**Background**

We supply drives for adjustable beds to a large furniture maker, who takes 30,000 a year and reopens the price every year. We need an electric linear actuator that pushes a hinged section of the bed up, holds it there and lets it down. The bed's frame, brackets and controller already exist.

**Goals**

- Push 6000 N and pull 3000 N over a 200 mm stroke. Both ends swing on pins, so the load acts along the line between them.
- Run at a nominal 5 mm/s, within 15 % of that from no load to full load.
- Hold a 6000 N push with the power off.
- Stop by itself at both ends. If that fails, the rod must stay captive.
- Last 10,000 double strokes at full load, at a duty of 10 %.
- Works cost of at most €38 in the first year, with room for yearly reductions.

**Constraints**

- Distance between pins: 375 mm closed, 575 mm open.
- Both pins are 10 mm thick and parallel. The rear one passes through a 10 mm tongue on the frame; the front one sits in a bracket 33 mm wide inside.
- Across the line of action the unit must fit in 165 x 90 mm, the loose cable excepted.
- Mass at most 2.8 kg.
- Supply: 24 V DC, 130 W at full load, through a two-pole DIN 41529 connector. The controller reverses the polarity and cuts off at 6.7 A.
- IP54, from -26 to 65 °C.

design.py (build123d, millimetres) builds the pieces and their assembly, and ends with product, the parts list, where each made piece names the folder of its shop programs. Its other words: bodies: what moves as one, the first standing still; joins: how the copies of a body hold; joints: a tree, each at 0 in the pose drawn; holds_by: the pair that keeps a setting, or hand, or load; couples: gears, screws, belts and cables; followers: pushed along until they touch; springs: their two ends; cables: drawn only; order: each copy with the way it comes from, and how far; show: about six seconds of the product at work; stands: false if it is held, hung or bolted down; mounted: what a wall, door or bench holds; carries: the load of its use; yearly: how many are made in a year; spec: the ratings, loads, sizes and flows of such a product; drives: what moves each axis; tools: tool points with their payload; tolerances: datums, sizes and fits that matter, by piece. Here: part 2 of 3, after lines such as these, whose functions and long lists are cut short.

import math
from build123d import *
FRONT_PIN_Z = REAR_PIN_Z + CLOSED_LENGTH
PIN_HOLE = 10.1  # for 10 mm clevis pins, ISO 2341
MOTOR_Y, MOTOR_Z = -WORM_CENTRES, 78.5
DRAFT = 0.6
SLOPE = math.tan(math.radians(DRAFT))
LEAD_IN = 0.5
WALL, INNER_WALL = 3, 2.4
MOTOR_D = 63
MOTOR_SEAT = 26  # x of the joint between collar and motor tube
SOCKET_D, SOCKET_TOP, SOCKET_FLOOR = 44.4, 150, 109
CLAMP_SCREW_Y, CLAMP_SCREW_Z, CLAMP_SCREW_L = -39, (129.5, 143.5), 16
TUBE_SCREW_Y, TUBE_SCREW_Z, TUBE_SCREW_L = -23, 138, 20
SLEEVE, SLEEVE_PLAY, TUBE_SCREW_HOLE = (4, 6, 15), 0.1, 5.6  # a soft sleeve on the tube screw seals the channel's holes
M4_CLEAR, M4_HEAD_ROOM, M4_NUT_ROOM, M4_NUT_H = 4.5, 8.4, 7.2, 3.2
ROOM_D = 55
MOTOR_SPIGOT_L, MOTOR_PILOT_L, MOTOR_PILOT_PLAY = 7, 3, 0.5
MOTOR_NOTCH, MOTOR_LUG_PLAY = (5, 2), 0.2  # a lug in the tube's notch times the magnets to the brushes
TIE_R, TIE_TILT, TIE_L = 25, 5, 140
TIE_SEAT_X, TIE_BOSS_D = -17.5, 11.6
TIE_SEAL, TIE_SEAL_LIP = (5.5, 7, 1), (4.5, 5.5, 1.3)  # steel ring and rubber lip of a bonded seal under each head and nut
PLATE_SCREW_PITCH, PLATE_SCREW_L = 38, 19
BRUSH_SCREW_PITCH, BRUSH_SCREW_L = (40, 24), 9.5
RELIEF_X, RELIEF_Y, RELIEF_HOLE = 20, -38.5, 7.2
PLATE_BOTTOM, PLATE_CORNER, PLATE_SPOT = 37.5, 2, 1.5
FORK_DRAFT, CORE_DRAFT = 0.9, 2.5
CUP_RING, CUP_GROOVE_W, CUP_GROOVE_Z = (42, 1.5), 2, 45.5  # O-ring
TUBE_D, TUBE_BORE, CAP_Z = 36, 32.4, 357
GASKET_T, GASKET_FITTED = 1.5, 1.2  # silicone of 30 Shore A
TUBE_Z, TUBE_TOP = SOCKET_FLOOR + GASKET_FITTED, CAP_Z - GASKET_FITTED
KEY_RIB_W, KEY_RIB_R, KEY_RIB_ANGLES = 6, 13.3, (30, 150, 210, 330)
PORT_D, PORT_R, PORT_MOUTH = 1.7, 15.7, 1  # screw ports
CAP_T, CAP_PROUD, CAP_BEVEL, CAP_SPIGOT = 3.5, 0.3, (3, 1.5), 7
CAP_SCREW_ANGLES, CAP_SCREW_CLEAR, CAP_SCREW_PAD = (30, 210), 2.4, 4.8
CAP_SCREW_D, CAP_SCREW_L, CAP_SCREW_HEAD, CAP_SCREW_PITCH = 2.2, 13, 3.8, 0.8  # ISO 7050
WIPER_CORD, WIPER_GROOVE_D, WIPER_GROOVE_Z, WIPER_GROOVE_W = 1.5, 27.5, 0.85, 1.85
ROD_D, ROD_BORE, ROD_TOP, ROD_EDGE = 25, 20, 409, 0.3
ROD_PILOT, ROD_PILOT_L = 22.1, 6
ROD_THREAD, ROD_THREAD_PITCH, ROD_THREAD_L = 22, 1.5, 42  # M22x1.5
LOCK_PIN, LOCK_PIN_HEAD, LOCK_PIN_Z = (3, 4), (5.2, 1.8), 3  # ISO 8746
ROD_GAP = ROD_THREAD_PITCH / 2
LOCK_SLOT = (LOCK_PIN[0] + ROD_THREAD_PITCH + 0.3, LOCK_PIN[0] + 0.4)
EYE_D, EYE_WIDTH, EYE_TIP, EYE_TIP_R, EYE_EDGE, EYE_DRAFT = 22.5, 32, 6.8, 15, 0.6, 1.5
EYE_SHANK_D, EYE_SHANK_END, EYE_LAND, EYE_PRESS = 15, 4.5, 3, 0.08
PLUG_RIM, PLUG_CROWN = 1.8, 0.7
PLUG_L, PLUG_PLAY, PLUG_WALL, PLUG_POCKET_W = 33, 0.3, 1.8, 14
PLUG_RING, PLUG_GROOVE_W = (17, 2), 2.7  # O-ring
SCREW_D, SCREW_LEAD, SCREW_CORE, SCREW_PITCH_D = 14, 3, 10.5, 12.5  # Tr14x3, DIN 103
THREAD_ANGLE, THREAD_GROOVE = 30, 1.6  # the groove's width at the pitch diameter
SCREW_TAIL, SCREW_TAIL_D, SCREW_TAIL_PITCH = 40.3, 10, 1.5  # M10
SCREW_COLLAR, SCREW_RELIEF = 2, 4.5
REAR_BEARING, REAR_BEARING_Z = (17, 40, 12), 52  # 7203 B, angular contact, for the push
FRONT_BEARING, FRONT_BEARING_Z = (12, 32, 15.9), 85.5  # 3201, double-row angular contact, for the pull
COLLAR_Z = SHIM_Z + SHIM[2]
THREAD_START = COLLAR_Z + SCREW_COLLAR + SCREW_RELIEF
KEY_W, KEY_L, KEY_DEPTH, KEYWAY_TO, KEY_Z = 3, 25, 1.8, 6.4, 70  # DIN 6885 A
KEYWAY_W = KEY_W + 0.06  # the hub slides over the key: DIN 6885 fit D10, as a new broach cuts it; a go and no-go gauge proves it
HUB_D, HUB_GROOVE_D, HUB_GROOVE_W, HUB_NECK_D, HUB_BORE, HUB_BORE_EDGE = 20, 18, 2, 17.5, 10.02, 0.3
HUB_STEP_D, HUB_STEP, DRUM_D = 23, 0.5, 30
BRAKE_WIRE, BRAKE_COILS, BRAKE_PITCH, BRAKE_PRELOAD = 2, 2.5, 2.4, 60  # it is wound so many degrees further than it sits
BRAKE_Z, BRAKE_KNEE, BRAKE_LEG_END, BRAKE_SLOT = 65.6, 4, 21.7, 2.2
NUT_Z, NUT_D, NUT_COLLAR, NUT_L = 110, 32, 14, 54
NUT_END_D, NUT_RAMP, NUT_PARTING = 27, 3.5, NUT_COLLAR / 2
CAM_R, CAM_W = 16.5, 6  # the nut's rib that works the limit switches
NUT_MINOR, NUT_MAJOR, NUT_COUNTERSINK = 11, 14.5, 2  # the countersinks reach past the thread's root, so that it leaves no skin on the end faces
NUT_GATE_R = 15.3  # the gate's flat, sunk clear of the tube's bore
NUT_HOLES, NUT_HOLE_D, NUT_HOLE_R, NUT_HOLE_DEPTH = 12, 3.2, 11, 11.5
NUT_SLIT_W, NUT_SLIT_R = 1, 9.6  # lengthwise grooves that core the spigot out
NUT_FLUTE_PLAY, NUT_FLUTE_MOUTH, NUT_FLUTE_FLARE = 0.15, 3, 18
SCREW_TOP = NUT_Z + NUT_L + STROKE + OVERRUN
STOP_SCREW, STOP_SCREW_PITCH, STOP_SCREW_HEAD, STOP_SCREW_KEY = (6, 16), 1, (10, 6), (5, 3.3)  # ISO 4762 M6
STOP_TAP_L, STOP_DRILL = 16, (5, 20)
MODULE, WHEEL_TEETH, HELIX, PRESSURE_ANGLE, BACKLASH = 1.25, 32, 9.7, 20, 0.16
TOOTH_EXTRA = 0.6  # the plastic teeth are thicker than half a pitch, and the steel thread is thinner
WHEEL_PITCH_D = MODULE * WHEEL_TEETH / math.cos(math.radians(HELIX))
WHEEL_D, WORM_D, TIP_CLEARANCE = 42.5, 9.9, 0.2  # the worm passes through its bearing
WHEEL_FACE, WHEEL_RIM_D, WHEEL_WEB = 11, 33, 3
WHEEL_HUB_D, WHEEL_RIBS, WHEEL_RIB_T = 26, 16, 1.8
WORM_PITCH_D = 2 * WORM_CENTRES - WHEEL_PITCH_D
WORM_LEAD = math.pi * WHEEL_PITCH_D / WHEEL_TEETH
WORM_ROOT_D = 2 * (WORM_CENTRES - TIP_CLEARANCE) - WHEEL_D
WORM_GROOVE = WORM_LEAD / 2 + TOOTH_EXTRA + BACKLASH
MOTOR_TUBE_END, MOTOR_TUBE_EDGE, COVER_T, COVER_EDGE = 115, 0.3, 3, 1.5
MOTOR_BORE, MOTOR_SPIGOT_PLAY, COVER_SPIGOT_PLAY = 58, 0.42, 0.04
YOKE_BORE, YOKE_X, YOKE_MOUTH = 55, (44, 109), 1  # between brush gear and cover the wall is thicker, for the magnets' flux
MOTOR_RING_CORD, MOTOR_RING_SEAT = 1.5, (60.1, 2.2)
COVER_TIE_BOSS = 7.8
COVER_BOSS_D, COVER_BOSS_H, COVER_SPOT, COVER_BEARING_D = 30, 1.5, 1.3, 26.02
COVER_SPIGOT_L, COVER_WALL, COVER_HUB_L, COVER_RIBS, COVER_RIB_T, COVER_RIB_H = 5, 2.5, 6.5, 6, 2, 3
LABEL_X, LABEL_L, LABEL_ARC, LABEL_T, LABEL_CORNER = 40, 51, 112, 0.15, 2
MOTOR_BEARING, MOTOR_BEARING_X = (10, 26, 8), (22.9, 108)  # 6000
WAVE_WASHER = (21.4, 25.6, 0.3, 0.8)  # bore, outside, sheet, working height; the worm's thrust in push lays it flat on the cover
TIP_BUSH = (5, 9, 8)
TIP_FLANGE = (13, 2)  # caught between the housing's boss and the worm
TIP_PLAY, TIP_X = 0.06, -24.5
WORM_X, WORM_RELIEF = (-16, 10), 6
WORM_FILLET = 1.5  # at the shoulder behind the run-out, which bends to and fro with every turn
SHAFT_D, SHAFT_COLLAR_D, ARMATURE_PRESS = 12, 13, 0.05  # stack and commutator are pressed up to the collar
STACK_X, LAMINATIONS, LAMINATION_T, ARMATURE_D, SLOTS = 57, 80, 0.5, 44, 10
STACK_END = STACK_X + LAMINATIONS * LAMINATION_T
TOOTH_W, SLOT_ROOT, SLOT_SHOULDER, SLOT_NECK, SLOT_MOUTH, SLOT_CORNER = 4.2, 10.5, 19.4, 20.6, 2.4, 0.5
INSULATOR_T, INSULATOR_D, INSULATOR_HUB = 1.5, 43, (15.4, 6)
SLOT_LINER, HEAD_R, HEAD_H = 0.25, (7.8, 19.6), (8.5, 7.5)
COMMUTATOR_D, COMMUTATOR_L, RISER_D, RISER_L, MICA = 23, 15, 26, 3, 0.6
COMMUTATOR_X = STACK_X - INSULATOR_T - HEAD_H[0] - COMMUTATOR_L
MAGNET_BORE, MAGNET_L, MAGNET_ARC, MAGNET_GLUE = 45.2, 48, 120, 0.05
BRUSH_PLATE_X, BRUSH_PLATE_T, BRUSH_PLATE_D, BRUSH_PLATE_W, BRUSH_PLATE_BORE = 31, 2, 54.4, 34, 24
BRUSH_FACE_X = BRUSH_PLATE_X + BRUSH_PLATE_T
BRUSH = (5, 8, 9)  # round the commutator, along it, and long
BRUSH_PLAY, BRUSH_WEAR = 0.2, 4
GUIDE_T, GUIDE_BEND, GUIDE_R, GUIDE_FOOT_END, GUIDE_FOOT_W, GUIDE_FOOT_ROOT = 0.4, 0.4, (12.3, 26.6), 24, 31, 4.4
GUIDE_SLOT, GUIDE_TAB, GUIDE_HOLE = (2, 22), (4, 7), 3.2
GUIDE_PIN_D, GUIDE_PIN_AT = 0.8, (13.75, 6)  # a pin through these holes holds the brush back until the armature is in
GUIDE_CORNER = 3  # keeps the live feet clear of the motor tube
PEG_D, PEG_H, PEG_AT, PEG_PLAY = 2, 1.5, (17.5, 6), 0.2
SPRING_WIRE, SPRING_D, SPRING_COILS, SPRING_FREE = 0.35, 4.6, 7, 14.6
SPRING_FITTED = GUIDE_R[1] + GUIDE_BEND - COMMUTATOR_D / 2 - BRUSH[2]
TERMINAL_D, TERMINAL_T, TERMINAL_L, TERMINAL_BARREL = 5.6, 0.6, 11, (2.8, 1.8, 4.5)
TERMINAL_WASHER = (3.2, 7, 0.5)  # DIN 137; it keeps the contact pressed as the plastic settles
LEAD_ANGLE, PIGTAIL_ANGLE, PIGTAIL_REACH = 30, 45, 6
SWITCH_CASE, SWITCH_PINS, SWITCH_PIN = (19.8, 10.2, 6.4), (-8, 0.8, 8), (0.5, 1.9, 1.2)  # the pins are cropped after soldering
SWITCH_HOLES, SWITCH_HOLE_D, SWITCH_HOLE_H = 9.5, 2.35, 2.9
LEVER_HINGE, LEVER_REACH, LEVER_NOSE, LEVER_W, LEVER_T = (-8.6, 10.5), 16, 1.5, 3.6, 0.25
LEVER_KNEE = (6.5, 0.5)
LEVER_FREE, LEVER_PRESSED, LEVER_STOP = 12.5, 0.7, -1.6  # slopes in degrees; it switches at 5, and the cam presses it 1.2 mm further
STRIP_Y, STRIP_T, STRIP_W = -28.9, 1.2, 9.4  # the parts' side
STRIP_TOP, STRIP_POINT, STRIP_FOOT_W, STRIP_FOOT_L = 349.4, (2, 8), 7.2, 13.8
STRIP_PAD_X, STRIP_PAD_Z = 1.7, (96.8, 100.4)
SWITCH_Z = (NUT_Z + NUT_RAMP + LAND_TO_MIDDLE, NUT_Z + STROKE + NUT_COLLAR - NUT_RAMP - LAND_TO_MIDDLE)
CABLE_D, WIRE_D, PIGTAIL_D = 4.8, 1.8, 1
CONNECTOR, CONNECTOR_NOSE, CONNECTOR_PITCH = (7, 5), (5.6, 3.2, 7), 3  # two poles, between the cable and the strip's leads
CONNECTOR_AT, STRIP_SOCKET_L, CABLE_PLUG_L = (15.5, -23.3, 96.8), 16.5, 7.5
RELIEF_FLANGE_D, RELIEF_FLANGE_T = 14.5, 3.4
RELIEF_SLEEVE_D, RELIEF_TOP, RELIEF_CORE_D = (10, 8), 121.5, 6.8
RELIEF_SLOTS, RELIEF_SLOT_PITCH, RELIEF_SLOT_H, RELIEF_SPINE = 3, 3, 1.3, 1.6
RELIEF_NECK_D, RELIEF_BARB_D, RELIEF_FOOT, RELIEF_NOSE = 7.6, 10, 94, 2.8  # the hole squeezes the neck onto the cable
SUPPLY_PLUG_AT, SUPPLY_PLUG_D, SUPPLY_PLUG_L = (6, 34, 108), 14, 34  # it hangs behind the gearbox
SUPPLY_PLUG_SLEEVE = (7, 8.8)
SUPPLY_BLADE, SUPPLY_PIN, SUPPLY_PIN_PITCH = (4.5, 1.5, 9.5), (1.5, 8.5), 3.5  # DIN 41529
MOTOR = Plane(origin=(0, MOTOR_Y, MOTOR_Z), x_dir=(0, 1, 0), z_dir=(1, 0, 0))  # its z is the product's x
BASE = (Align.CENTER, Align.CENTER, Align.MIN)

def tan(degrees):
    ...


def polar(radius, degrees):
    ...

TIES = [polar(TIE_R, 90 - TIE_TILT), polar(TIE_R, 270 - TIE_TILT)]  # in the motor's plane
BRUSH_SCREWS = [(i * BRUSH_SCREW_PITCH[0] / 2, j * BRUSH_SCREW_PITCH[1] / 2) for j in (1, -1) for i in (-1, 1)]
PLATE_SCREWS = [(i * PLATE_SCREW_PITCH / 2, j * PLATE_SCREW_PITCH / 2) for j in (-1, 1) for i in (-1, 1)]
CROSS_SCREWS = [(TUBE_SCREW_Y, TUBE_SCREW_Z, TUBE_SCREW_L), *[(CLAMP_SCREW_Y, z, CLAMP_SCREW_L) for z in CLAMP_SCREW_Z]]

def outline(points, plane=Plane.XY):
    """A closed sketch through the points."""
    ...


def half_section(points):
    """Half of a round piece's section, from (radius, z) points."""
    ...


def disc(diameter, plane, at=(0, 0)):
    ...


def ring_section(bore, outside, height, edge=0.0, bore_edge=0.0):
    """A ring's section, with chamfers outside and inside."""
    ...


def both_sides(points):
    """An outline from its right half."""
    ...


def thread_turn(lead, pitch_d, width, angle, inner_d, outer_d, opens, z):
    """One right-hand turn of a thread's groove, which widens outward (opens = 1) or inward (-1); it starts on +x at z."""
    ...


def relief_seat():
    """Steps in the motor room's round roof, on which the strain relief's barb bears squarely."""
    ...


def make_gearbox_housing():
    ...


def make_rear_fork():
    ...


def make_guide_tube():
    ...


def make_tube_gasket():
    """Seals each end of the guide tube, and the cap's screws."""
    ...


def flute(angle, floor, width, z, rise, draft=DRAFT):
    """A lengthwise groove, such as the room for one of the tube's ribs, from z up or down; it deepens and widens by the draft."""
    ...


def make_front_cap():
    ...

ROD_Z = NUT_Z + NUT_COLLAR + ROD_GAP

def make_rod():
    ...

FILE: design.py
def eye_bush_casting():
    """Along z, from the rod's axis; the rod lies along x."""
    face, flange, shank = EYE_WIDTH / 2, EYE_D / 2, (EYE_SHANK_D + EYE_PRESS) / 2
    with BuildPart() as bush:
        revolve(half_section([(0, 0), (flange - face * tan(EYE_DRAFT), 0), (flange, face - EYE_EDGE), (flange - EYE_EDGE, face), (0, face)]), Axis.Z)
        extrude(disc(ROD_D, Plane.YZ), amount=EYE_D, both=True, mode=Mode.SUBTRACT)  # saddle
        extrude(disc(2 * EYE_TIP_R, Plane.XZ, (0, EYE_TIP + EYE_TIP_R)), amount=EYE_D, both=True, mode=Mode.INTERSECT)  # its tips are round
        nose, land = EYE_SHANK_END + 2, ROD_D / 2 - EYE_LAND  # of the shank
        revolve(half_section([(0, EYE_SHANK_END), (shank - LEAD_IN, EYE_SHANK_END), (shank - (land - nose) * tan(FORK_DRAFT), nose), (shank, land), (shank, face), (0, face)]), Axis.Z)
    return bush.part


def make_eye_bush():
    with BuildPart() as bush:
        add(eye_bush_casting())
        extrude(disc(PIN_HOLE, Plane.XY), amount=EYE_WIDTH, mode=Mode.SUBTRACT)
    return bush.part


PLUG_EYE_Z, PLUG_EYE_D = FRONT_PIN_Z - ROD_TOP, EYE_SHANK_D + PLUG_PLAY
PLUG_GROOVE_Z = PLUG_WALL - PLUG_L
PLUG_HOLLOW_D, PLUG_HOLLOW_TOP = PLUG_RING[0] - 2 * PLUG_WALL, PLUG_EYE_Z - PLUG_EYE_D / 2 - PLUG_WALL


def make_rod_plug():
    """The eye's bushes pin it, and its O-ring shuts the rod below the eye."""
    rim, shank, groove, hollow = ROD_D / 2, (ROD_BORE - PLUG_PLAY) / 2, PLUG_RING[0] / 2, PLUG_HOLLOW_D / 2
    with BuildPart() as plug:
        with BuildSketch(Plane.XZ):
            with BuildLine():
                Polyline((0, PLUG_HOLLOW_TOP), (hollow - 0.1, PLUG_HOLLOW_TOP), (hollow, -PLUG_L), (shank - LEAD_IN, -PLUG_L), (shank, LEAD_IN - PLUG_L), (shank, PLUG_GROOVE_Z), (groove, PLUG_GROOVE_Z),
                         (groove, PLUG_GROOVE_Z + PLUG_GROOVE_W), (shank, PLUG_GROOVE_Z + PLUG_GROOVE_W), (shank, 0), (rim, 0), (rim - 0.1, PLUG_RIM - LEAD_IN), (rim - 0.6, PLUG_RIM))
                TangentArc((0, PLUG_RIM + PLUG_CROWN), (rim - 0.6, PLUG_RIM), tangent=(1, 0))
                Line((0, PLUG_RIM + PLUG_CROWN), (0, PLUG_HOLLOW_TOP))
            make_face()
        revolve(axis=Axis.Z)
        pocket_h = -PLUG_EYE_Z - PLUG_EYE_D / 2 - PLUG_WALL - LEAD_IN
        for side in (-1, 1):
            extrude(disc(PLUG_EYE_D, Plane.YZ, (0, PLUG_EYE_Z)), amount=side * rim, taper=-DRAFT, mode=Mode.SUBTRACT)
            with BuildSketch(Plane.YZ.offset(side * PLUG_WALL / 2)):
                with Locations((0, -LEAD_IN - pocket_h / 2)):
                    RectangleRounded(PLUG_POCKET_W, pocket_h, LEAD_IN)
            extrude(amount=side * rim, taper=-DRAFT, mode=Mode.SUBTRACT)
    return plug.part


# ================================================================ nut, screw and wheel
NUT_GROOVE_Z = (THREAD_START + SCREW_LEAD / 2 - NUT_Z) % SCREW_LEAD  # where the nut's groove crosses +x
NUT_THREAD_END = NUT_COLLAR + ROD_PILOT_L - ROD_THREAD_PITCH  # of the rod's thread, which runs out without a relief


def lock_slot():
    with BuildPart() as slot:
        with BuildSketch(Plane.XZ.offset(LOCK_PIN[1] + 0.2 - ROD_D / 2)):
            with Locations((0, NUT_COLLAR + ROD_GAP + LOCK_PIN_Z)):
                SlotOverall(*LOCK_SLOT, rotation=90)
        extrude(amount=-LOCK_PIN[1], taper=-DRAFT)
    return slot.part


def nut_moulding(bore_section, spigot_section):
    """The nut's collar with its cam, flutes and coring holes, round the given bore and spigot."""
    end, land, width = NUT_END_D / 2, CAM_R - (NUT_PARTING - NUT_RAMP) * SLOPE, KEY_RIB_W + 2 * NUT_FLUTE_PLAY
    floor = KEY_RIB_R - NUT_FLUTE_PLAY - 0.1
    with BuildPart() as nut:
        revolve(half_section([*bore_section, (end, 0), (land, NUT_RAMP), (CAM_R, NUT_PARTING), (land, NUT_COLLAR - NUT_RAMP), (end, NUT_COLLAR), *spigot_section]), Axis.Z)
        with BuildPart(mode=Mode.SUBTRACT):  # beside the cam it is cut back to the tube's bore
            rim = NUT_D / 2 - NUT_PARTING * SLOPE
            revolve(half_section([(rim, 0), (NUT_D / 2, NUT_PARTING), (rim, NUT_COLLAR), (CAM_R + 1, NUT_COLLAR), (CAM_R + 1, 0)]), Axis.Z)
            extrude(outline(both_sides([(CAM_W / 2 - 0.2, 0), (CAM_W / 2, NUT_PARTING), (CAM_W / 2 - 0.2, NUT_COLLAR)]), Plane.XZ), amount=NUT_D, mode=Mode.SUBTRACT)
        for rise in (NUT_PARTING, -NUT_PARTING):
            add([flute(angle, floor, width, NUT_PARTING, rise) for angle in KEY_RIB_ANGLES], mode=Mode.SUBTRACT)
            add(flute(90, NUT_GATE_R, 2 * width, NUT_PARTING, rise), mode=Mode.SUBTRACT)  # keeps the gate's scar off the tube
        add([flute(angle, floor, width, NUT_COLLAR - NUT_FLUTE_MOUTH, NUT_FLUTE_MOUTH, NUT_FLUTE_FLARE) for angle in KEY_RIB_ANGLES], mode=Mode.SUBTRACT)
        with BuildSketch():
            with PolarLocations(NUT_HOLE_R, NUT_HOLES, start_angle=180 / NUT_HOLES):
                Circle(NUT_HOLE_D / 2)
        extrude(amount=NUT_HOLE_DEPTH, taper=DRAFT, mode=Mode.SUBTRACT)
        add([flute(360 * k / NUT_HOLES, NUT_SLIT_R, NUT_SLIT_W, NUT_COLLAR, NUT_L - NUT_COLLAR) for k in range(NUT_HOLES)], mode=Mode.SUBTRACT)
        add(lock_slot(), mode=Mode.SUBTRACT)
    return nut.part


def make_drive_nut():
    """The lead thread runs through its whole length, so most of the load passes straight out into the rod's thread."""
    thread, minor, sink = ROD_THREAD / 2, NUT_MINOR / 2, NUT_COUNTERSINK
    bore = [(minor + sink, NUT_L), (minor, NUT_L - sink), (minor, sink), (minor + sink, 0)]
    turn = thread_turn(SCREW_LEAD, SCREW_PITCH_D, THREAD_GROOVE, THREAD_ANGLE, NUT_MINOR - 0.4, NUT_MAJOR, -1, NUT_GROOVE_Z)
    with BuildPart() as nut:
        add(nut_moulding(bore, [(thread, NUT_COLLAR), (thread, NUT_L - 1), (thread - 1, NUT_L)]))
        turns = [Pos(0, 0, k * SCREW_LEAD) * turn for k in range(-2, NUT_L // SCREW_LEAD + 1)]
        for alternate in (turns[::2], turns[1::2]):
            add(alternate, mode=Mode.SUBTRACT, clean=False)
    return nut.part


def screw_profile():
    """The lead screw's turned outline as (radius, z), from the tail to the top."""
    tail, seat, crest, core = SCREW_TAIL_D / 2, FRONT_BEARING[0] / 2, SCREW_D / 2, SCREW_CORE / 2
    return [(tail - 1, SCREW_TAIL), (tail, SCREW_TAIL + 1), (tail, FRONT_BEARING_Z + LEAD_IN), (seat - LEAD_IN, FRONT_BEARING_Z + LEAD_IN), (seat, FRONT_BEARING_Z + 2 * LEAD_IN), (seat, COLLAR_Z),
            (crest, COLLAR_Z), (crest, COLLAR_Z + SCREW_COLLAR), (core, COLLAR_Z + SCREW_COLLAR), (core, THREAD_START), (crest, THREAD_START), (crest, SCREW_TOP - 1), (crest - 1, SCREW_TOP)]


def make_lead_screw():
    turn = thread_turn(SCREW_LEAD, SCREW_PITCH_D, THREAD_GROOVE, THREAD_ANGLE, SCREW_CORE + 0.02, SCREW_D + 0.4, 1, THREAD_START)
    with BuildPart() as screw:
        revolve(half_section([(0, SCREW_TAIL), *screw_profile(), (0, SCREW_TOP)]), Axis.Z)
        with BuildSketch(Plane.YZ.offset(SCREW_TAIL_D / 2 - KEY_DEPTH)):
            with Locations((0, KEY_Z)):
                SlotOverall(KEY_L, KEY_W, rotation=90)
        extrude(amount=KEY_W, mode=Mode.SUBTRACT)
        for diameter, depth in (STOP_DRILL, (STOP_SCREW[0], STOP_TAP_L)):
            extrude(disc(diameter, Plane.XY.offset(SCREW_TOP)), amount=-depth, mode=Mode.SUBTRACT)
        extrude(disc(STOP_SCREW[0] + 2 * LEAD_IN, Plane.XY.offset(SCREW_TOP)), amount=-2 * LEAD_IN, taper=30, mode=Mode.SUBTRACT)
        turns = [Pos(0, 0, k * SCREW_LEAD) * turn for k in range(-1, math.ceil((SCREW_TOP - THREAD_START) / SCREW_LEAD) + 1)]
        for alternate in (turns[::2], turns[1::2]):
            add(alternate, mode=Mode.SUBTRACT, clean=False)
    return screw.part


HUB_SHOULDER = REAR_BEARING_Z + REAR_BEARING[2]
DRUM_Z = (HUB_SHOULDER + HUB_STEP, MOTOR_Z - WHEEL_FACE / 2)
HUB_FOOT = REAR_BEARING_Z + 0.3


def hub_profile():
    """Journal, brake drum, the wheel's knurled seat with its groove, and neck, as (radius, z); z from the wheel's middle."""
    journal, step, drum, seat, groove, neck = (d / 2 for d in (REAR_BEARING[0], HUB_STEP_D, DRUM_D, HUB_D, HUB_GROOVE_D, HUB_NECK_D))
    low, high, top = MOTOR_Z - HUB_GROOVE_W / 2, MOTOR_Z + HUB_GROOVE_W / 2, MOTOR_Z + WHEEL_FACE / 2
    points = [(journal - LEAD_IN, HUB_FOOT), (journal, HUB_FOOT + LEAD_IN), (journal, HUB_SHOULDER), (step, HUB_SHOULDER), (step, DRUM_Z[0]), (drum - LEAD_IN, DRUM_Z[0]), (drum, DRUM_Z[0] + 2 * LEAD_IN),
              (drum, DRUM_Z[1]), (seat, DRUM_Z[1]), (seat, low), (groove, low), (groove, high), (seat, high), (seat, top), (neck, top), (neck, FRONT_BEARING_Z)]
    return [(r, z - MOTOR_Z) for r, z in points]


def hub_outside():
    with BuildPart() as hub:
        revolve(half_section([(0, HUB_FOOT - MOTOR_Z), *hub_profile(), (0, FRONT_BEARING_Z - MOTOR_Z)]), Axis.Z)
    return hub.part


def make_wheel_hub():
    with BuildPart() as hub:
        add(hub_outside())
        with BuildSketch():
            Circle(HUB_BORE / 2)
        extrude(amount=2 * HUB_D, both=True, mode=Mode.SUBTRACT)
        chamfer(hub.edges().filter_by(GeomType.CIRCLE).sort_by(SortBy.RADIUS)[:2], HUB_BORE_EDGE)
        Box(KEYWAY_TO, KEYWAY_W, 4 * HUB_D, align=(Align.MIN, Align.CENTER, Align.CENTER), mode=Mode.SUBTRACT)
    return hub.part


BRAKE_R = (DRUM_D + BRAKE_WIRE) / 2
BRAKE_BEND = math.degrees(math.acos(BRAKE_KNEE / (BRAKE_R + BRAKE_KNEE)))  # between leg and coils
BRAKE_LEG_ROOT = BRAKE_KNEE * tan(BRAKE_BEND)


def make_brake_spring():
    """Right-hand coils that rise from +x, and a radial leg."""
    with BuildPart() as half_coil:
        with BuildLine():
            helix = Helix(BRAKE_PITCH, BRAKE_PITCH / 2, BRAKE_R)
        section = disc(BRAKE_WIRE, Plane.XZ, (BRAKE_R, 0))
        sweep(section, helix, is_frenet=True)
    with BuildPart() as spring:
        with BuildLine() as leg:
            knee = TangentArc((BRAKE_R, 0), polar(BRAKE_LEG_ROOT, BRAKE_BEND - 90), tangent=(0, -1))
            Line(knee @ 1, polar(BRAKE_LEG_END, BRAKE_BEND - 90))
        sweep(section, leg.wire())
        with Locations(*[Location((0, 0, k * BRAKE_PITCH / 2), 180 * k) for k in range(round(2 * BRAKE_COILS))]):
            add(half_coil.part)
    return spring.part


def wheel_blank():
    """Rim, web, ribs and boss, before the teeth are cut and without the hub's room; the web lies on the drum."""
    rim, inner, boss, face = WHEEL_D / 2, WHEEL_RIM_D / 2, WHEEL_HUB_D / 2, WHEEL_FACE / 2
    web = WHEEL_WEB - face
    with BuildPart() as blank:
        revolve(half_section([(0, -face), (rim, -face), (rim, face), (inner + 0.1, face), (inner, web), (boss, web), (boss - 0.1, face), (0, face)]), Axis.Z)
        with BuildSketch(Plane.XY.offset(web)):
            with PolarLocations((inner + boss) / 2, WHEEL_RIBS):
                Rectangle(inner - boss + 1, WHEEL_RIB_T)
        extrude(amount=face - 1 - web, taper=DRAFT)
    return blank.part


def tooth_gap(z):
    """The involute gap next to the tooth on +x, as it lies at height z."""
    pitch, angle = WHEEL_PITCH_D / 2, math.atan(tan(PRESSURE_ANGLE) / math.cos(math.radians(HELIX)))
    base, root, tip = pitch * math.cos(angle), pitch - 1.25 * MODULE, WHEEL_D / 2 + 0.2
    middle = 180 / WHEEL_TEETH + math.degrees(z * tan(HELIX) / pitch)

    def half_gap(radius):
        roll = math.acos(min(base / radius, 1))
        return 90 / WHEEL_TEETH + math.degrees(-TOOTH_EXTRA / 2 / pitch + math.tan(roll) - roll - math.tan(angle) + angle)

    flanks = [[polar(r, middle + side * half_gap(r)) for r in (root, pitch, tip)] for side in (-1, 1)]
    with BuildSketch(Plane.XY.offset(z)) as gap:
        with BuildLine():
            for flank in flanks:
                ThreePointArc(*flank)
            Line(flanks[0][0], flanks[1][0])
            Line(flanks[0][2], flanks[1][2])
        make_face()
    return gap.sketch


def make_worm_wheel():
    with BuildPart() as gap:
        loft([tooth_gap(z) for z in (-WHEEL_FACE / 2 - 0.2, 0, WHEEL_FACE / 2 + 0.2)])
    with BuildPart() as wheel:
        add(wheel_blank())
        add(hub_outside(), mode=Mode.SUBTRACT)
        with PolarLocations(0, WHEEL_TEETH):
            add(gap.part, mode=Mode.SUBTRACT)
    return wheel.part


# ================================================================ armature
SHAFT_END = MOTOR_BEARING_X[1] + MOTOR_BEARING[2]
SHAFT_SHOULDER = MOTOR_BEARING_X[0] + MOTOR_BEARING[2]
SHAFT_COLLAR_X = (COMMUTATOR_X + COMMUTATOR_L, STACK_X - INSULATOR_T)


def shaft_profile():
    """The worm shaft's turned outline as (radius, z), from the tip to the rear end."""
    tip, worm, root, seat, body = (TIP_BUSH[0] - TIP_PLAY) / 2, WORM_D / 2, WORM_ROOT_D / 2, MOTOR_BEARING[0] / 2, SHAFT_D / 2
    relief_end, collar, (left, right) = WORM_X[1] + WORM_RELIEF, SHAFT_COLLAR_D / 2, SHAFT_COLLAR_X
    return [(tip - LEAD_IN, TIP_X), (tip, TIP_X + LEAD_IN), (tip, WORM_X[0]), (worm - 1, WORM_X[0]), (worm, WORM_X[0] + 1), (worm, WORM_X[1]), (root, WORM_X[1]), (root, relief_end), (seat - LEAD_IN, relief_end),
            (seat, relief_end + LEAD_IN), (seat, SHAFT_SHOULDER), (body - 0.3, SHAFT_SHOULDER), (body, SHAFT_SHOULDER + 0.3), (body, left), (collar, left), (collar, right), (body, right),
            (body, MOTOR_BEARING_X[1] - 0.3), (body - 0.3, MOTOR_BEARING_X[1]), (seat, MOTOR_BEARING_X[1]), (seat, SHAFT_END - LEAD_IN), (seat - LEAD_IN, SHAFT_END)]


def make_worm_shaft():
    turn = thread_turn(WORM_LEAD, WORM_PITCH_D, WORM_GROOVE, 2 * PRESSURE_ANGLE, WORM_ROOT_D + 0.02, WORM_D + 0.3, 1, 0)
    with BuildPart() as shaft:
        revolve(half_section([(0, TIP_X), *shaft_profile(), (0, SHAFT_END)]), Axis.Z)
        shoulder = shaft.edges().filter_by(GeomType.CIRCLE).group_by(Axis.Z).group(WORM_X[1] + WORM_RELIEF)
        fillet(shoulder.sort_by(SortBy.RADIUS)[0], WORM_FILLET)
        for k in range(math.floor(WORM_X[0] / WORM_LEAD) - 1, math.ceil(WORM_X[1] / WORM_LEAD) + 1):
            add(Pos(0, 0, k * WORM_LEAD) * turn if (k + 1.5) * WORM_LEAD < WORM_X[1] + WORM_RELIEF else [], mode=Mode.SUBTRACT, clean=False)
    return shaft.part


def slot_points():
    """One armature slot about +x, open past the rim."""
    def side(x):
        return x * tan(180 / SLOTS) - TOOTH_W / 2 / math.cos(math.pi / SLOTS)

    upper = [(SLOT_ROOT, side(SLOT_ROOT)), (SLOT_SHOULDER, side(SLOT_SHOULDER)), (SLOT_NECK, SLOT_MOUTH / 2), (ARMATURE_D / 2 + 1, SLOT_MOUTH / 2)]
    return [*[(x, -y) for x, y in upper], *upper[::-1]]


def slot_section(inset=0.0, reach=ARMATURE_D):
    """The slot, smaller by inset all round, as far out as reach."""
    with BuildSketch() as slot:
        Polygon(*slot_points(), align=None)
        fillet(slot.vertices(), SLOT_CORNER)
        if inset:
            offset(amount=-inset)
        Rectangle(2 * reach, ARMATURE_D, mode=Mode.INTERSECT)
    return slot.sketch


def slotted_disc(diameter):
    slot = slot_section()
    with BuildSketch() as sketch:
        Circle(diameter / 2)
        Circle((SHAFT_D - ARMATURE_PRESS) / 2, mode=Mode.SUBTRACT)
        with PolarLocations(0, SLOTS):
            add(slot, mode=Mode.SUBTRACT)
    return sketch.sketch


def make_slot_liner():
    """It lines a slot through the stack and both end insulators."""
    length = STACK_END - STACK_X + 2 * INSULATOR_T
    with BuildPart() as liner:
        extrude(slot_section(0, SLOT_NECK - SLOT_CORNER), amount=length)
        extrude(slot_section(SLOT_LINER), amount=length, mode=Mode.SUBTRACT)
    return liner.part


def make_armature_lamination():
    with BuildPart() as lamination:
        extrude(slotted_disc(ARMATURE_D), amount=LAMINATION_T)
    return lamination.part


def make_end_insulator():
    bore, hub, top = SHAFT_COLLAR_D / 2 + 0.15, INSULATOR_HUB[0] / 2, INSULATOR_T + INSULATOR_HUB[1]
    with BuildPart() as insulator:
        extrude(slotted_disc(INSULATOR_D), amount=INSULATOR_T)
        revolve(half_section([(bore, INSULATOR_T), (hub, INSULATOR_T), (hub - 0.1, top), (bore + 0.1, top)]), Axis.Z)
    return insulator.part


def make_armature_winding():
    start, end = STACK_X - INSULATOR_T, STACK_END + INSULATOR_T
    bar = slot_section(SLOT_LINER, SLOT_SHOULDER - SLOT_CORNER)
    with BuildPart() as winding:
        with BuildSketch(Plane.XY.offset(start)):
            with PolarLocations(0, SLOTS):
                add(bar)
        extrude(amount=end - start)
        for z, height in ((start, -HEAD_H[0]), (end, HEAD_H[1])):
            with BuildSketch(Plane.XZ) as head:
                with Locations((sum(HEAD_R) / 2, z + height / 2)):
                    Rectangle(HEAD_R[1] - HEAD_R[0], abs(height))
                fillet(head.vertices().group_by(Axis.X)[-1].sort_by(Axis.Y)[-1 if height > 0 else 0], HEAD_H[1] - 1)
            revolve(axis=Axis.Z)
    return winding.part


def make_commutator():
    bore, track, riser = (SHAFT_D - ARMATURE_PRESS) / 2, COMMUTATOR_D / 2, RISER_D / 2
    with BuildPart() as commutator:
        revolve(half_section([(bore, 0), (track - LEAD_IN, 0), (track, LEAD_IN), (track, COMMUTATOR_L - RISER_L), (riser, COMMUTATOR_L - RISER_L), (riser, COMMUTATOR_L), (bore, COMMUTATOR_L)]), Axis.Z)
        with BuildSketch():
            with PolarLocations(riser, SLOTS, start_angle=180 / SLOTS):
                Rectangle(2 * (riser - track + 1), MICA)
        extrude(amount=COMMUTATOR_L, mode=Mode.SUBTRACT)
    return commutator.part


# ================================================================ motor tube, cover and brush gear
MOTOR_TUBE_L = MOTOR_TUBE_END - MOTOR_SEAT
YOKE_STEPS = (YOKE_X[0] - MOTOR_SEAT, MOTOR_TUBE_END - YOKE_X[1])  # from the tube's two ends
COVER_SEAT = MOTOR_BEARING_X[1] - MOTOR_TUBE_END + MOTOR_BEARING[2] + WAVE_WASHER[3]  # floor of the bearing's seat, from the rim's underside


def make_motor_tube():
    seat, ring, bore, outer, edge = MOTOR_RING_SEAT[0] / 2, MOTOR_RING_SEAT[1], MOTOR_BORE / 2, MOTOR_D / 2, MOTOR_TUBE_EDGE

    def end(depth, step):  # with the yoke's step, the seat of an O-ring, and at the gearbox of the pilot too
        return [(YOKE_BORE / 2, step + YOKE_MOUTH), (YOKE_BORE / 2 + YOKE_MOUTH, step), (bore, step), (bore, depth), (seat, depth), (seat, edge), (seat + edge, 0), (outer - edge, 0), (outer, edge)]

    with BuildPart() as tube:
        revolve(half_section([*end(MOTOR_PILOT_L + ring, YOKE_STEPS[0]), *[(r, MOTOR_TUBE_L - z) for r, z in end(ring, YOKE_STEPS[1])[::-1]]]), Axis.Z)
        Box(MOTOR_D, *MOTOR_NOTCH, align=(Align.MIN, Align.CENTER, Align.MIN), mode=Mode.SUBTRACT)  # on the north magnet's middle
    return tube.part


def make_field_magnet():
    with BuildPart() as magnet:
        revolve(ring_section(MAGNET_BORE, YOKE_BORE - 2 * MAGNET_GLUE, MAGNET_L, LEAD_IN).rotate(Axis.Z, -MAGNET_ARC / 2), Axis.Z, MAGNET_ARC)
    return magnet.part

def motor_cover(stock=0.0):
    """The cover, with stock on its two turned fits."""
    rim, spigot, seat = MOTOR_D / 2, (MOTOR_BORE - COVER_SPIGOT_PLAY) / 2, COVER_BEARING_D / 2
    wall, hub, boss, top = spigot - COVER_WALL, seat + COVER_WALL, COVER_BOSS_D / 2, COVER_T + COVER_BOSS_H
    lean = tan(CORE_DRAFT)
    if stock:
        fits = [(seat - stock - (COVER_SEAT + COVER_HUB_L) * lean, COVER_SEAT - stock), (seat - stock, -COVER_HUB_L)], [(spigot + stock, -COVER_SPIGOT_L), (spigot + stock + COVER_SPIGOT_L * lean, 0)]
    else:
        fits = [(seat, COVER_SEAT), (seat, LEAD_IN - COVER_HUB_L), (seat + LEAD_IN, -COVER_HUB_L)], [(spigot - LEAD_IN, -COVER_SPIGOT_L), (spigot, LEAD_IN - COVER_SPIGOT_L), (spigot, 0)]
    floor = WAVE_WASHER[0] / 2 - 1
    with BuildPart() as cover:
        revolve(half_section([(0, COVER_SEAT + LEAD_IN), (floor - LEAD_IN, COVER_SEAT + LEAD_IN), (floor, COVER_SEAT - stock), *fits[0], (hub, -COVER_HUB_L), (hub + COVER_HUB_L * lean, 0), (wall - COVER_SPIGOT_L * lean, 0),
                              (wall, -COVER_SPIGOT_L), *fits[1], (rim, 0), (rim - 0.05, COVER_T - COVER_EDGE), (rim - COVER_EDGE, COVER_T), (boss + 1, COVER_T), (boss, top), (0, top)]), Axis.Z)
        with BuildSketch():
            with PolarLocations((hub + wall) / 2, COVER_RIBS, start_angle=-TIE_TILT):
                Rectangle(wall - hub + 1.5, COVER_RIB_T)
        extrude(amount=-COVER_RIB_H, taper=CORE_DRAFT)
        for tie in TIES:
            extrude(disc(COVER_TIE_BOSS, Plane.XY, tie), amount=-COVER_SPIGOT_L, taper=CORE_DRAFT)
            extrude(disc(M4_CLEAR + 0.5, Plane.XY.offset(-COVER_SPIGOT_L), tie), amount=COVER_SPIGOT_L + COVER_T, taper=CORE_DRAFT, mode=Mode.SUBTRACT)
            extrude(disc(M4_HEAD_ROOM + 0.4, Plane.XY.offset(COVER_T), tie), amount=-COVER_SPOT, taper=2 * CORE_DRAFT, mode=Mode.SUBTRACT)
    return cover.part


def make_motor_cover():
    return motor_cover()


def make_rating_label():
    radius = MOTOR_D / 2
    with BuildPart() as label:
        revolve(ring_section(MOTOR_D, MOTOR_D + 2 * LABEL_T, LABEL_L), Axis.Z)
        with BuildSketch(Plane.YZ):
            with Locations((0, LABEL_L / 2)):
                RectangleRounded(2 * polar(radius, LABEL_ARC / 2)[1], LABEL_L, LABEL_CORNER)
        extrude(amount=MOTOR_D, mode=Mode.INTERSECT)
    return label.part


def make_brush_plate():
    with BuildPart() as plate:
        with BuildSketch():
            Circle(BRUSH_PLATE_D / 2)
            Rectangle(BRUSH_PLATE_D + 1, BRUSH_PLATE_W, mode=Mode.INTERSECT)
            Circle(BRUSH_PLATE_BORE / 2, mode=Mode.SUBTRACT)
            with Locations(*BRUSH_SCREWS):
                Circle(GUIDE_HOLE / 2, mode=Mode.SUBTRACT)
        extrude(amount=BRUSH_PLATE_T)
        with BuildSketch(Plane.XY.offset(BRUSH_PLATE_T)):
            with GridLocations(2 * PEG_AT[0], 2 * PEG_AT[1], 2, 2):
                Circle(PEG_D / 2)
        extrude(amount=PEG_H, taper=CORE_DRAFT)
    return plate.part


GUIDE_HALF, GUIDE_H = (BRUSH[0] + BRUSH_PLAY) / 2, BRUSH[1] + BRUSH_PLAY  # inside


def make_brush_guide():
    """A hat section along x, from the motor's axis, with a tab for the spring."""
    t, r, half, top = GUIDE_T, GUIDE_BEND, GUIDE_HALF, GUIDE_H
    with BuildPart() as guide:
        with BuildSketch(Plane.YZ.offset(GUIDE_R[0])) as hat:
            side = [(half, top), (half, 0), (GUIDE_FOOT_W / 2, 0), (GUIDE_FOOT_W / 2, t), (half + t, t), (half + t, top + t)]
            Polygon(*both_sides(side), align=None)
            for corners, radius in (([(half, top), (half + t, t)], r), ([(half, 0), (half + t, top + t)], r + t)):
                fillet([v for v in hat.vertices() if any(math.dist((abs(v.X), v.Y), c) < 0.01 for c in corners)], radius)
        extrude(amount=GUIDE_R[1] - GUIDE_R[0])
        with BuildSketch(Plane.XZ) as tab:
            end = GUIDE_R[1] + r
            Polygon((GUIDE_R[1] - 1, top), (end, top), (end, top - GUIDE_TAB[1]), (end + t, top - GUIDE_TAB[1]), (end + t, top + t), (GUIDE_R[1] - 1, top + t), align=None)
            for corner, radius in (((end, top), r), ((end + t, top + t), r + t)):
                fillet([v for v in tab.vertices() if math.dist((v.X, v.Y), corner) < 0.01], radius)
        extrude(amount=GUIDE_TAB[0] / 2, both=True)
        with BuildSketch():  # the feet are shorter than the channel, and their outer corners are cut off
            for side in (-1, 1):
                with Locations((GUIDE_FOOT_END, side * (GUIDE_FOOT_ROOT + GUIDE_FOOT_W / 2))):
                    Rectangle(GUIDE_R[1], GUIDE_FOOT_W, align=(Align.MIN, Align.CENTER))
                with Locations((GUIDE_FOOT_END, side * GUIDE_FOOT_W / 2)):
                    RegularPolygon(GUIDE_CORNER, 4)
                with Locations((BRUSH_SCREW_PITCH[0] / 2, side * BRUSH_SCREW_PITCH[1] / 2)):
                    Circle(GUIDE_HOLE / 2)
                with Locations((PEG_AT[0], side * PEG_AT[1])):
                    Circle((PEG_D + PEG_PLAY) / 2)
        extrude(amount=t, mode=Mode.SUBTRACT)
        with BuildSketch(Plane.XY.offset(top)):  # slot for the pigtail
            with Locations((GUIDE_R[0], 0)):
                SlotOverall(2 * (GUIDE_SLOT[1] - GUIDE_R[0]), GUIDE_SLOT[0])
        extrude(amount=t, mode=Mode.SUBTRACT)
        extrude(disc(GUIDE_PIN_D, Plane.XZ, GUIDE_PIN_AT), amount=GUIDE_FOOT_W, both=True, mode=Mode.SUBTRACT)
    return guide.part


def make_carbon_brush():
    with BuildPart() as brush:
        with Locations((COMMUTATOR_D / 2 + BRUSH[2], 0, 0)):
            Box(BRUSH[2] + 1, BRUSH[0], BRUSH[1], align=(Align.MAX, Align.CENTER, Align.MIN))
        chamfer(brush.edges().filter_by(Axis.X), 0.4)
        Cylinder(COMMUTATOR_D / 2, BRUSH[1], align=BASE, mode=Mode.SUBTRACT)
    return brush.part


def make_brush_spring():
    with BuildPart() as spring:
        revolve(ring_section(SPRING_D - 2 * SPRING_WIRE, SPRING_D, SPRING_FITTED), Axis.Z)
    return spring.part


def terminal_palm(length):
    with BuildSketch() as palm:
        Circle(TERMINAL_D / 2)
        Rectangle(length, TERMINAL_BARREL[1], align=(Align.MIN, Align.CENTER))
        Circle(GUIDE_HOLE / 2, mode=Mode.SUBTRACT)
    return palm.sketch


def make_ring_terminal():
    outside, bore, length = TERMINAL_BARREL
    with BuildPart() as terminal:
        extrude(terminal_palm(TERMINAL_L - length + 1), amount=TERMINAL_T)
        extrude(disc(outside, Plane.YZ.offset(TERMINAL_L), (0, outside / 2)), amount=-length)
        extrude(disc(bore, Plane.YZ.offset(TERMINAL_L), (0, outside / 2)), amount=-length, mode=Mode.SUBTRACT)
    return terminal.part


def make_pigtail_terminal():
    outside, _, length = TERMINAL_BARREL
    with BuildPart() as terminal:
        extrude(terminal_palm(PIGTAIL_REACH), amount=TERMINAL_T)
        extrude(disc(outside - 0.6, Plane.XY, (PIGTAIL_REACH, 0)), amount=length)
        extrude(disc(PIGTAIL_D, Plane.XY.offset(length), (PIGTAIL_REACH, 0)), amount=1 - length, mode=Mode.SUBTRACT)
    return terminal.part


# ================================================================ switch strip, switches and strain relief
def strip_points():
    """The strip's outline, with y along the tube from its shoulders; its point leads it into the tube's slots."""
    top = STRIP_TOP - SOCKET_FLOOR
    return both_sides([(STRIP_FOOT_W / 2, -STRIP_FOOT_L), (STRIP_FOOT_W / 2, 0), (STRIP_W / 2, 0), (STRIP_W / 2, top - STRIP_POINT[1]), (STRIP_W / 2 - STRIP_POINT[0], top)])


SWITCH_PIN_HOLE, WIRE_HOLE = 1.5, 1.4
SWITCH_HOLE_Y = [[z - SOCKET_FLOOR + way * x for x in SWITCH_PINS] for z, way in zip(SWITCH_Z, (-1, 1))]  # COM, NO, NC
WIRE_HOLES = [(x, z - SOCKET_FLOOR) for x in (STRIP_PAD_X, -STRIP_PAD_X) for z in STRIP_PAD_Z]


def make_switch_strip():
    with BuildPart() as strip:
        with BuildSketch():
            Polygon(*strip_points(), align=None)
            with Locations(*[(0, y) for holes in SWITCH_HOLE_Y for y in holes]):
                Circle(SWITCH_PIN_HOLE / 2, mode=Mode.SUBTRACT)
            with Locations(*WIRE_HOLES):
                Circle(WIRE_HOLE / 2, mode=Mode.SUBTRACT)
        extrude(amount=STRIP_T)
    return strip.part


def make_limit_switch():
    """The case stands on y = 0 with its pins below; the lever lies on top."""
    length, height, thick = SWITCH_CASE
    with BuildPart() as case:
        Box(length, height, thick, align=(Align.CENTER, Align.MIN, Align.CENTER))
        chamfer(case.edges().filter_by(Axis.Z), 0.4)
        with Locations((-SWITCH_HOLES / 2, SWITCH_HOLE_H), (SWITCH_HOLES / 2, SWITCH_HOLE_H)):
            Cylinder(SWITCH_HOLE_D / 2, thick, mode=Mode.SUBTRACT)
        with Locations(LEVER_HINGE):
            Cylinder(0.65, LEVER_W + 0.2, mode=Mode.SUBTRACT)
        with Locations(*[(x, 0) for x in SWITCH_PINS]):
            Box(*SWITCH_PIN, align=(Align.CENTER, Align.MAX, Align.CENTER))
    return case.part


def make_limit_switch_lever():
    nose = (LEVER_REACH, LEVER_KNEE[1])
    middle = [(0, 0), LEVER_KNEE, nose]
    with BuildPart() as lever:  # a cranked leaf, about its hinge
        with BuildSketch():
            Polygon(*[(x, y - LEVER_T / 2) for x, y in middle], *[(x, y + LEVER_T / 2) for x, y in middle[::-1]], align=None)
            with Locations(nose):
                Circle(LEVER_NOSE)
                Circle(LEVER_NOSE - LEVER_T, mode=Mode.SUBTRACT)
                with Locations((0, -LEVER_T / 2)):
                    Rectangle(3 * LEVER_NOSE, 2 * LEVER_NOSE, align=(Align.CENTER, Align.MAX), mode=Mode.SUBTRACT)
            Circle(0.6)
        extrude(amount=LEVER_W / 2, both=True)
    return lever.part


def connector_half(length, nose_play, nose_mode):
    """Along x from the mating face; the nose's two bevels key it."""
    with BuildPart() as half:
        with BuildSketch(Plane.YZ):
            RectangleRounded(*CONNECTOR, LEAD_IN)
        extrude(amount=length)
        with BuildSketch(Plane.YZ) as nose:
            Rectangle(CONNECTOR_NOSE[0] + nose_play, CONNECTOR_NOSE[1] + nose_play)
            chamfer(nose.vertices().group_by(Axis.Y)[-1], 2 * LEAD_IN)
        extrude(amount=-CONNECTOR_NOSE[2] - nose_play, mode=nose_mode)
        with BuildSketch(Plane.YZ.offset(length)):
            with GridLocations(CONNECTOR_PITCH, 0, 2, 1):
                Circle(WIRE_D / 2)
        extrude(amount=-math.copysign(WALL, length), mode=Mode.SUBTRACT)
    return half.part


def make_cable_plug():
    return connector_half(CABLE_PLUG_L, 0, Mode.ADD)


def make_strip_socket():
    return connector_half(-STRIP_SOCKET_L, 0.1, Mode.SUBTRACT)


def make_strain_relief():
    """About the cable's axis, with z from the motor's axis."""
    off, collar = RELIEF_Y - MOTOR_Y, MOTOR_D / 2
    surface = math.sqrt(collar**2 - off**2)
    top, foot, flange = RELIEF_TOP - MOTOR_Z, RELIEF_FOOT - MOTOR_Z, RELIEF_FLANGE_D / 2
    inside = math.sqrt((ROOM_D / 2) ** 2 - off**2)
    with BuildPart() as dome:
        with BuildSketch(Plane(origin=(0, 0, surface), x_dir=(1, 0, 0), z_dir=(0, -surface, off))) as half:
            Polygon((0, -2), (flange, -2), (flange, RELIEF_FLANGE_T), (0, RELIEF_FLANGE_T), align=None)
            fillet(half.vertices().group_by(Axis.X)[-1].sort_by(Axis.Y)[-1], RELIEF_FLANGE_T - 0.6)
        revolve(axis=Axis((0, 0, surface), (0, off, surface)))
        revolve(half_section([(0, inside), (RELIEF_SLEEVE_D[0] / 2, inside), (RELIEF_SLEEVE_D[1] / 2, top), (0, top)]), Axis.Z)
        extrude(disc(MOTOR_D, Plane.YZ, (-off, 0)), amount=RELIEF_FLANGE_D, both=True, mode=Mode.SUBTRACT)
    with BuildPart() as barb:  # with a square shoulder
        revolve(half_section([(0, foot), (RELIEF_NECK_D / 2 - LEAD_IN, foot), (RELIEF_BARB_D / 2, foot + RELIEF_NOSE), (RELIEF_BARB_D / 2, surface), (0, surface)]), Axis.Z)
        with Locations((-RELIEF_X, -RELIEF_Y, -MOTOR_Z)):
            add(relief_seat(), mode=Mode.SUBTRACT)
    with BuildPart() as slots:
        with BuildSketch(Plane.XY.offset(top - RELIEF_SLOT_PITCH)):
            Circle(flange)
            Circle(RELIEF_CORE_D / 2, mode=Mode.SUBTRACT)
            Rectangle(RELIEF_FLANGE_D, RELIEF_SPINE, mode=Mode.SUBTRACT)
            Rectangle(RELIEF_SPINE, RELIEF_FLANGE_D, mode=Mode.SUBTRACT)
        extrude(amount=RELIEF_SLOT_H)
    with BuildPart() as relief:
        add(dome.part)
        extrude(disc(RELIEF_NECK_D, Plane.XY.offset(foot + 1)), amount=surface - foot + 2)
        add(barb.part)
        with Locations(*[(0, 0, -k * RELIEF_SLOT_PITCH) for k in range(RELIEF_SLOTS)]):
            add(slots.part, mode=Mode.SUBTRACT)
        extrude(disc(CABLE_D, Plane.XY), amount=top, mode=Mode.SUBTRACT)
    return relief.part


def make_supply_plug():
    """A two-pole plug with a flat and a round pin, DIN 41529; z = 0 is where the cable enters."""
    grip = SUPPLY_PLUG_D / 2
    with BuildPart() as plug:
        revolve(half_section([(CABLE_D / 2, -WALL), (CABLE_D / 2, 0), (SUPPLY_PLUG_SLEEVE[0] / 2, 0), (SUPPLY_PLUG_SLEEVE[1] / 2, -SUPPLY_PLUG_L / 3), (grip, -SUPPLY_PLUG_L / 2), (grip, LEAD_IN - SUPPLY_PLUG_L),
                              (grip - LEAD_IN, -SUPPLY_PLUG_L), (0, -SUPPLY_PLUG_L), (0, -WALL)]), Axis.Z)
        with Locations((0, 0, -SUPPLY_PLUG_L)):
            Box(*SUPPLY_BLADE, align=(Align.CENTER, Align.CENTER, Align.MAX))
        extrude(disc(SUPPLY_PIN[0], Plane.XY.offset(-SUPPLY_PLUG_L), (0, SUPPLY_PIN_PITCH)), amount=-SUPPLY_PIN[1])
    return plug.part


# ================================================================ standard parts
def make_bearing_inner_ring(size):
    bore, outside, width = size
    with BuildPart() as ring:
        revolve(ring_section(bore, bore + 0.32 * (outside - bore), width, bore_edge=0.4), Axis.Z)
    return ring.part


def make_bearing_outer_ring(size):
    bore, outside, width = size
    with BuildPart() as ring:
        revolve(ring_section(bore + 0.32 * (outside - bore) + 0.6, outside, width, 0.4), Axis.Z)
    return ring.part


def make_plain_ring(size):
    with BuildPart() as ring:
        revolve(ring_section(*size), Axis.Z)
    return ring.part


def make_tip_bush():
    (bore, outside, length), (flange, flange_t) = TIP_BUSH, TIP_FLANGE
    with BuildPart() as bush:
        with Locations((0, 0, flange_t - length)):
            Cylinder(outside / 2, length, align=BASE)
        Cylinder(flange / 2, flange_t, align=BASE)
        Cylinder(bore / 2, 3 * length, mode=Mode.SUBTRACT)
        rims = bush.edges().filter_by(GeomType.CIRCLE).group_by(Axis.Z)
        chamfer(rims[0] + rims[-1], 0.3)
    return bush.part


def make_o_ring(bore, cord):
    with BuildPart() as ring:
        Torus((bore + cord) / 2, cord / 2)
    return ring.part


def make_wave_washer():
    bore, outside, sheet, height = WAVE_WASHER
    wave = (height - sheet) / 2
    rims = [Edge.make_spline([(*polar(d / 2, a), wave + wave * math.cos(math.radians(3 * a))) for a in range(0, 360, 10)], periodic=True) for d in (bore, outside)]
    with BuildPart() as washer:
        extrude(Face.make_surface_from_curves(*rims), amount=sheet, dir=(0, 0, 1))
    return washer.part


def cross_recess(head_d, top, depth):
    points = [(-0.27 * head_d, top), (-0.1 * head_d, top - depth), (0.1 * head_d, top - depth), (0.27 * head_d, top)]
    with BuildPart() as recess:
        for plane in (Plane.XZ, Plane.YZ):
            extrude(outline(points, plane), amount=0.06 * head_d, both=True)
    return recess.part


def make_pan_screw(d, length, head_d, head_h, point):
    """A pan head screw with a cross recess; point is (diameter, length) of its end."""
    with BuildPart() as screw:
        with BuildSketch(Plane.XZ) as half:
            Polygon((0, -length), (point[0] / 2, -length), (d / 2, point[1] - length), (d / 2, 0), (head_d / 2, 0), (head_d / 2, head_h), (0, head_h), align=None)
            fillet(half.vertices().group_by(Axis.X)[-1].sort_by(Axis.Y)[-1], 0.55 * head_h)
        revolve(axis=Axis.Z)
        add(cross_recess(head_d, head_h, 0.65 * head_h), mode=Mode.SUBTRACT)
    return screw.part


def make_cap_screw():
    shank, head = CAP_SCREW_D / 2, CAP_SCREW_HEAD / 2
    with BuildPart() as screw:
        revolve(half_section([(0, -CAP_SCREW_L), (0.2 * shank, -CAP_SCREW_L), (shank, 1.6 * shank - CAP_SCREW_L), (shank, shank - head), (head, 0), (0, 0)]), Axis.Z)
        add(cross_recess(CAP_SCREW_HEAD, 0, shank), mode=Mode.SUBTRACT)
    return screw.part


def make_stop_screw():
    with BuildPart() as screw:
        Cylinder(STOP_SCREW_HEAD[0] / 2, STOP_SCREW_HEAD[1], align=BASE)
        extrude(disc(STOP_SCREW[0], Plane.XY), amount=-STOP_SCREW[1])
        rims = screw.edges().filter_by(GeomType.CIRCLE).sort_by(Axis.Z)
        chamfer([rims[0], rims[-1]], LEAD_IN)
        with BuildSketch(Plane.XY.offset(STOP_SCREW_HEAD[1])):
            RegularPolygon(STOP_SCREW_KEY[0] / 2, 6, major_radius=False)
        extrude(amount=-STOP_SCREW_KEY[1], mode=Mode.SUBTRACT)
    return screw.part


def make_lock_pin():
    with BuildPart() as pin:
        Cylinder(LOCK_PIN_HEAD[0] / 2, LOCK_PIN_HEAD[1], align=BASE)
        fillet(pin.edges().sort_by(Axis.Z)[-1], LOCK_PIN_HEAD[1] - 0.2)
        extrude(disc(LOCK_PIN[0], Plane.XY), amount=-LOCK_PIN[1])
        chamfer(pin.edges().sort_by(Axis.Z)[0], 0.3)
    return pin.part


def make_m4_screw(length):
    return make_pan_screw(4, length, 8, 3.1, (3.1, 0.5))


def make_tapping_screw(d, length):
    return make_pan_screw(d, length, 1.9 * d, 0.83 * d, (0.2 * d, 0.8 * d))


def make_hex_nut(d, flats, height):
    corner = flats / 2 / math.cos(math.radians(30))
    bevel = (corner - flats / 2) * 0.8
    with BuildPart() as nut:
        with BuildSketch():
            RegularPolygon(corner, 6)
        extrude(amount=height)
        revolve(half_section([(0, 0), (flats / 2 - 0.05, 0), (corner + 0.05, bevel), (corner + 0.05, height - bevel), (flats / 2 - 0.05, height), (0, height)]), Axis.Z, mode=Mode.INTERSECT)
        extrude(disc(d, Plane.XY), amount=height, mode=Mode.SUBTRACT)
    return nut.part


def make_parallel_key():
    with BuildPart() as key:
        with BuildSketch():
            SlotOverall(KEY_L, KEY_W)
        extrude(amount=KEY_W)
    return key.part


# ================================================================ places
def on_motor(x, at=(0, 0), turn=0, flip=False):
    """A place on the motor's axis, or beside it, with z toward the motor's free end."""
    return MOTOR.location * Pos(*at, x) * Rot(0, 0, turn) * Rot(180 * flip, 0, 0)


def across(x, y, z, side):
    """A place whose z points along +x (side = 1) or -x."""
    return Pos(x, y, z) * Rot(0, 90 * side, 0)


STRIP = Plane(origin=(0, STRIP_Y - STRIP_T, SOCKET_FLOOR), x_dir=(-1, 0, 0), z_dir=(0, 1, 0)).location
SWITCHES = [Plane(origin=(0, STRIP_Y, z), x_dir=(0, 0, way), z_dir=(-way, 0, 0)).location for z, way in zip(SWITCH_Z, (-1, 1))]
LEVERS = [switch * Pos(*LEVER_HINGE) * Rot(0, 0, slope) for switch, slope in zip(SWITCHES, (LEVER_PRESSED, LEVER_FREE))]
BRUSH_SIDES = (180, 0)
BRUSH_MIDDLE = BRUSH_FACE_X + BRUSH[1] / 2
TERMINAL_X = BRUSH_FACE_X + GUIDE_T
LEAD_TERMINALS = [on_motor(TERMINAL_X, at, turn) for at, turn in zip(BRUSH_SCREWS[:2], (LEAD_ANGLE, 180 - LEAD_ANGLE))]
PIGTAIL_TERMINALS = [on_motor(TERMINAL_X, at, turn) for at, turn in zip(BRUSH_SCREWS[2:], (-PIGTAIL_ANGLE, 180 + PIGTAIL_ANGLE))]
TIE_NUT_X, TIE_HEAD_X = TIE_SEAT_X - TIE_SEAL[2], MOTOR_TUBE_END + COVER_T - COVER_SPOT + TIE_SEAL[2]
TIE_SEALS = [on_motor(x, tie) for x in (TIE_NUT_X, TIE_HEAD_X - TIE_SEAL[2]) for tie in TIES]

if __name__ == "__main__":
    lamination, insulator, magnet, eye_bush = make_armature_lamination(), make_end_insulator(), make_field_magnet(), make_eye_bush()
    guide, brush, spring, switch, lever = make_brush_guide(), make_carbon_brush(), make_brush_spring(), make_limit_switch(), make_limit_switch_lever()
    motor_inner, motor_outer = make_bearing_inner_ring(MOTOR_BEARING), make_bearing_outer_ring(MOTOR_BEARING)
    motor_ring, m4_nut = make_o_ring(MOTOR_BORE, MOTOR_RING_CORD), make_hex_nut(4, 7, M4_NUT_H)
    plate_screw, brush_screw, cap_screw = make_tapping_screw(4.2, PLATE_SCREW_L), make_tapping_screw(2.9, BRUSH_SCREW_L), make_cap_screw()
    tie_screw, clamp_screw, tie_seal = make_m4_screw(TIE_L), make_m4_screw(CLAMP_SCREW_L), make_plain_ring(TIE_SEAL)
    liner, terminal_washer, tie_seal_lip = make_slot_liner(), make_plain_ring(TERMINAL_WASHER), make_plain_ring(TIE_SEAL_LIP)
    ring_terminal, pigtail_terminal, gasket = make_ring_terminal(), make_pigtail_terminal(), make_tube_gasket()
    assembly = Compound(children=[
        Location() * make_gearbox_housing(),  # Gearbox housing-1
        Location() * make_rear_fork(),  # Rear fork-1
        Pos(0, 0, CUP_GROOVE_Z + CUP_GROOVE_W / 2) * make_o_ring(*CUP_RING),  # Rear O-ring-1
        *[Pos(x, y, PLATE_BOTTOM + PLATE_SPOT) * Rot(180, 0, 0) * plate_screw for x, y in PLATE_SCREWS],  # Plate screw
        Pos(0, 0, TUBE_Z) * make_guide_tube(),  # Guide tube-1
        *[Pos(0, 0, z + (GASKET_FITTED - GASKET_T) / 2) * gasket for z in (SOCKET_FLOOR, TUBE_TOP)],  # Tube gasket
        across((TUBE_SCREW_L - M4_NUT_H) / 2, TUBE_SCREW_Y, TUBE_SCREW_Z, 1) * make_m4_screw(TUBE_SCREW_L),  # Tube screw-1
        across((TUBE_SCREW_L - M4_NUT_H) / 2, TUBE_SCREW_Y, TUBE_SCREW_Z, -1) * make_plain_ring(SLEEVE),  # Sealing sleeve-1
        *[across((CLAMP_SCREW_L - M4_NUT_H) / 2, CLAMP_SCREW_Y, z, 1) * clamp_screw for z in CLAMP_SCREW_Z],  # Clamp screw
        *[across((M4_NUT_H - length) / 2, y, z, -1) * m4_nut for y, z, length in CROSS_SCREWS],  # Socket nut
        Pos(0, 0, CAP_Z) * make_front_cap(),  # Front cap-1
        Pos(0, 0, CAP_Z + WIPER_GROOVE_Z + WIPER_GROOVE_W / 2) * make_o_ring(ROD_D, WIPER_CORD),  # Rod wiper-1
        *[Pos(*polar(PORT_R, a), CAP_Z + CAP_T) * cap_screw for a in CAP_SCREW_ANGLES],  # Cap screw
        Pos(0, 0, ROD_Z) * make_rod(),  # Rod-1
        *[across(0, 0, FRONT_PIN_Z, side) * eye_bush for side in (-1, 1)],  # Eye bush
        Pos(0, 0, ROD_TOP) * make_rod_plug(),  # Rod plug-1
        Pos(0, 0, ROD_TOP + PLUG_GROOVE_Z + PLUG_GROOVE_W / 2) * make_o_ring(*PLUG_RING),  # Plug O-ring-1
        Pos(0, 0, NUT_Z) * make_drive_nut(),  # Drive nut-1
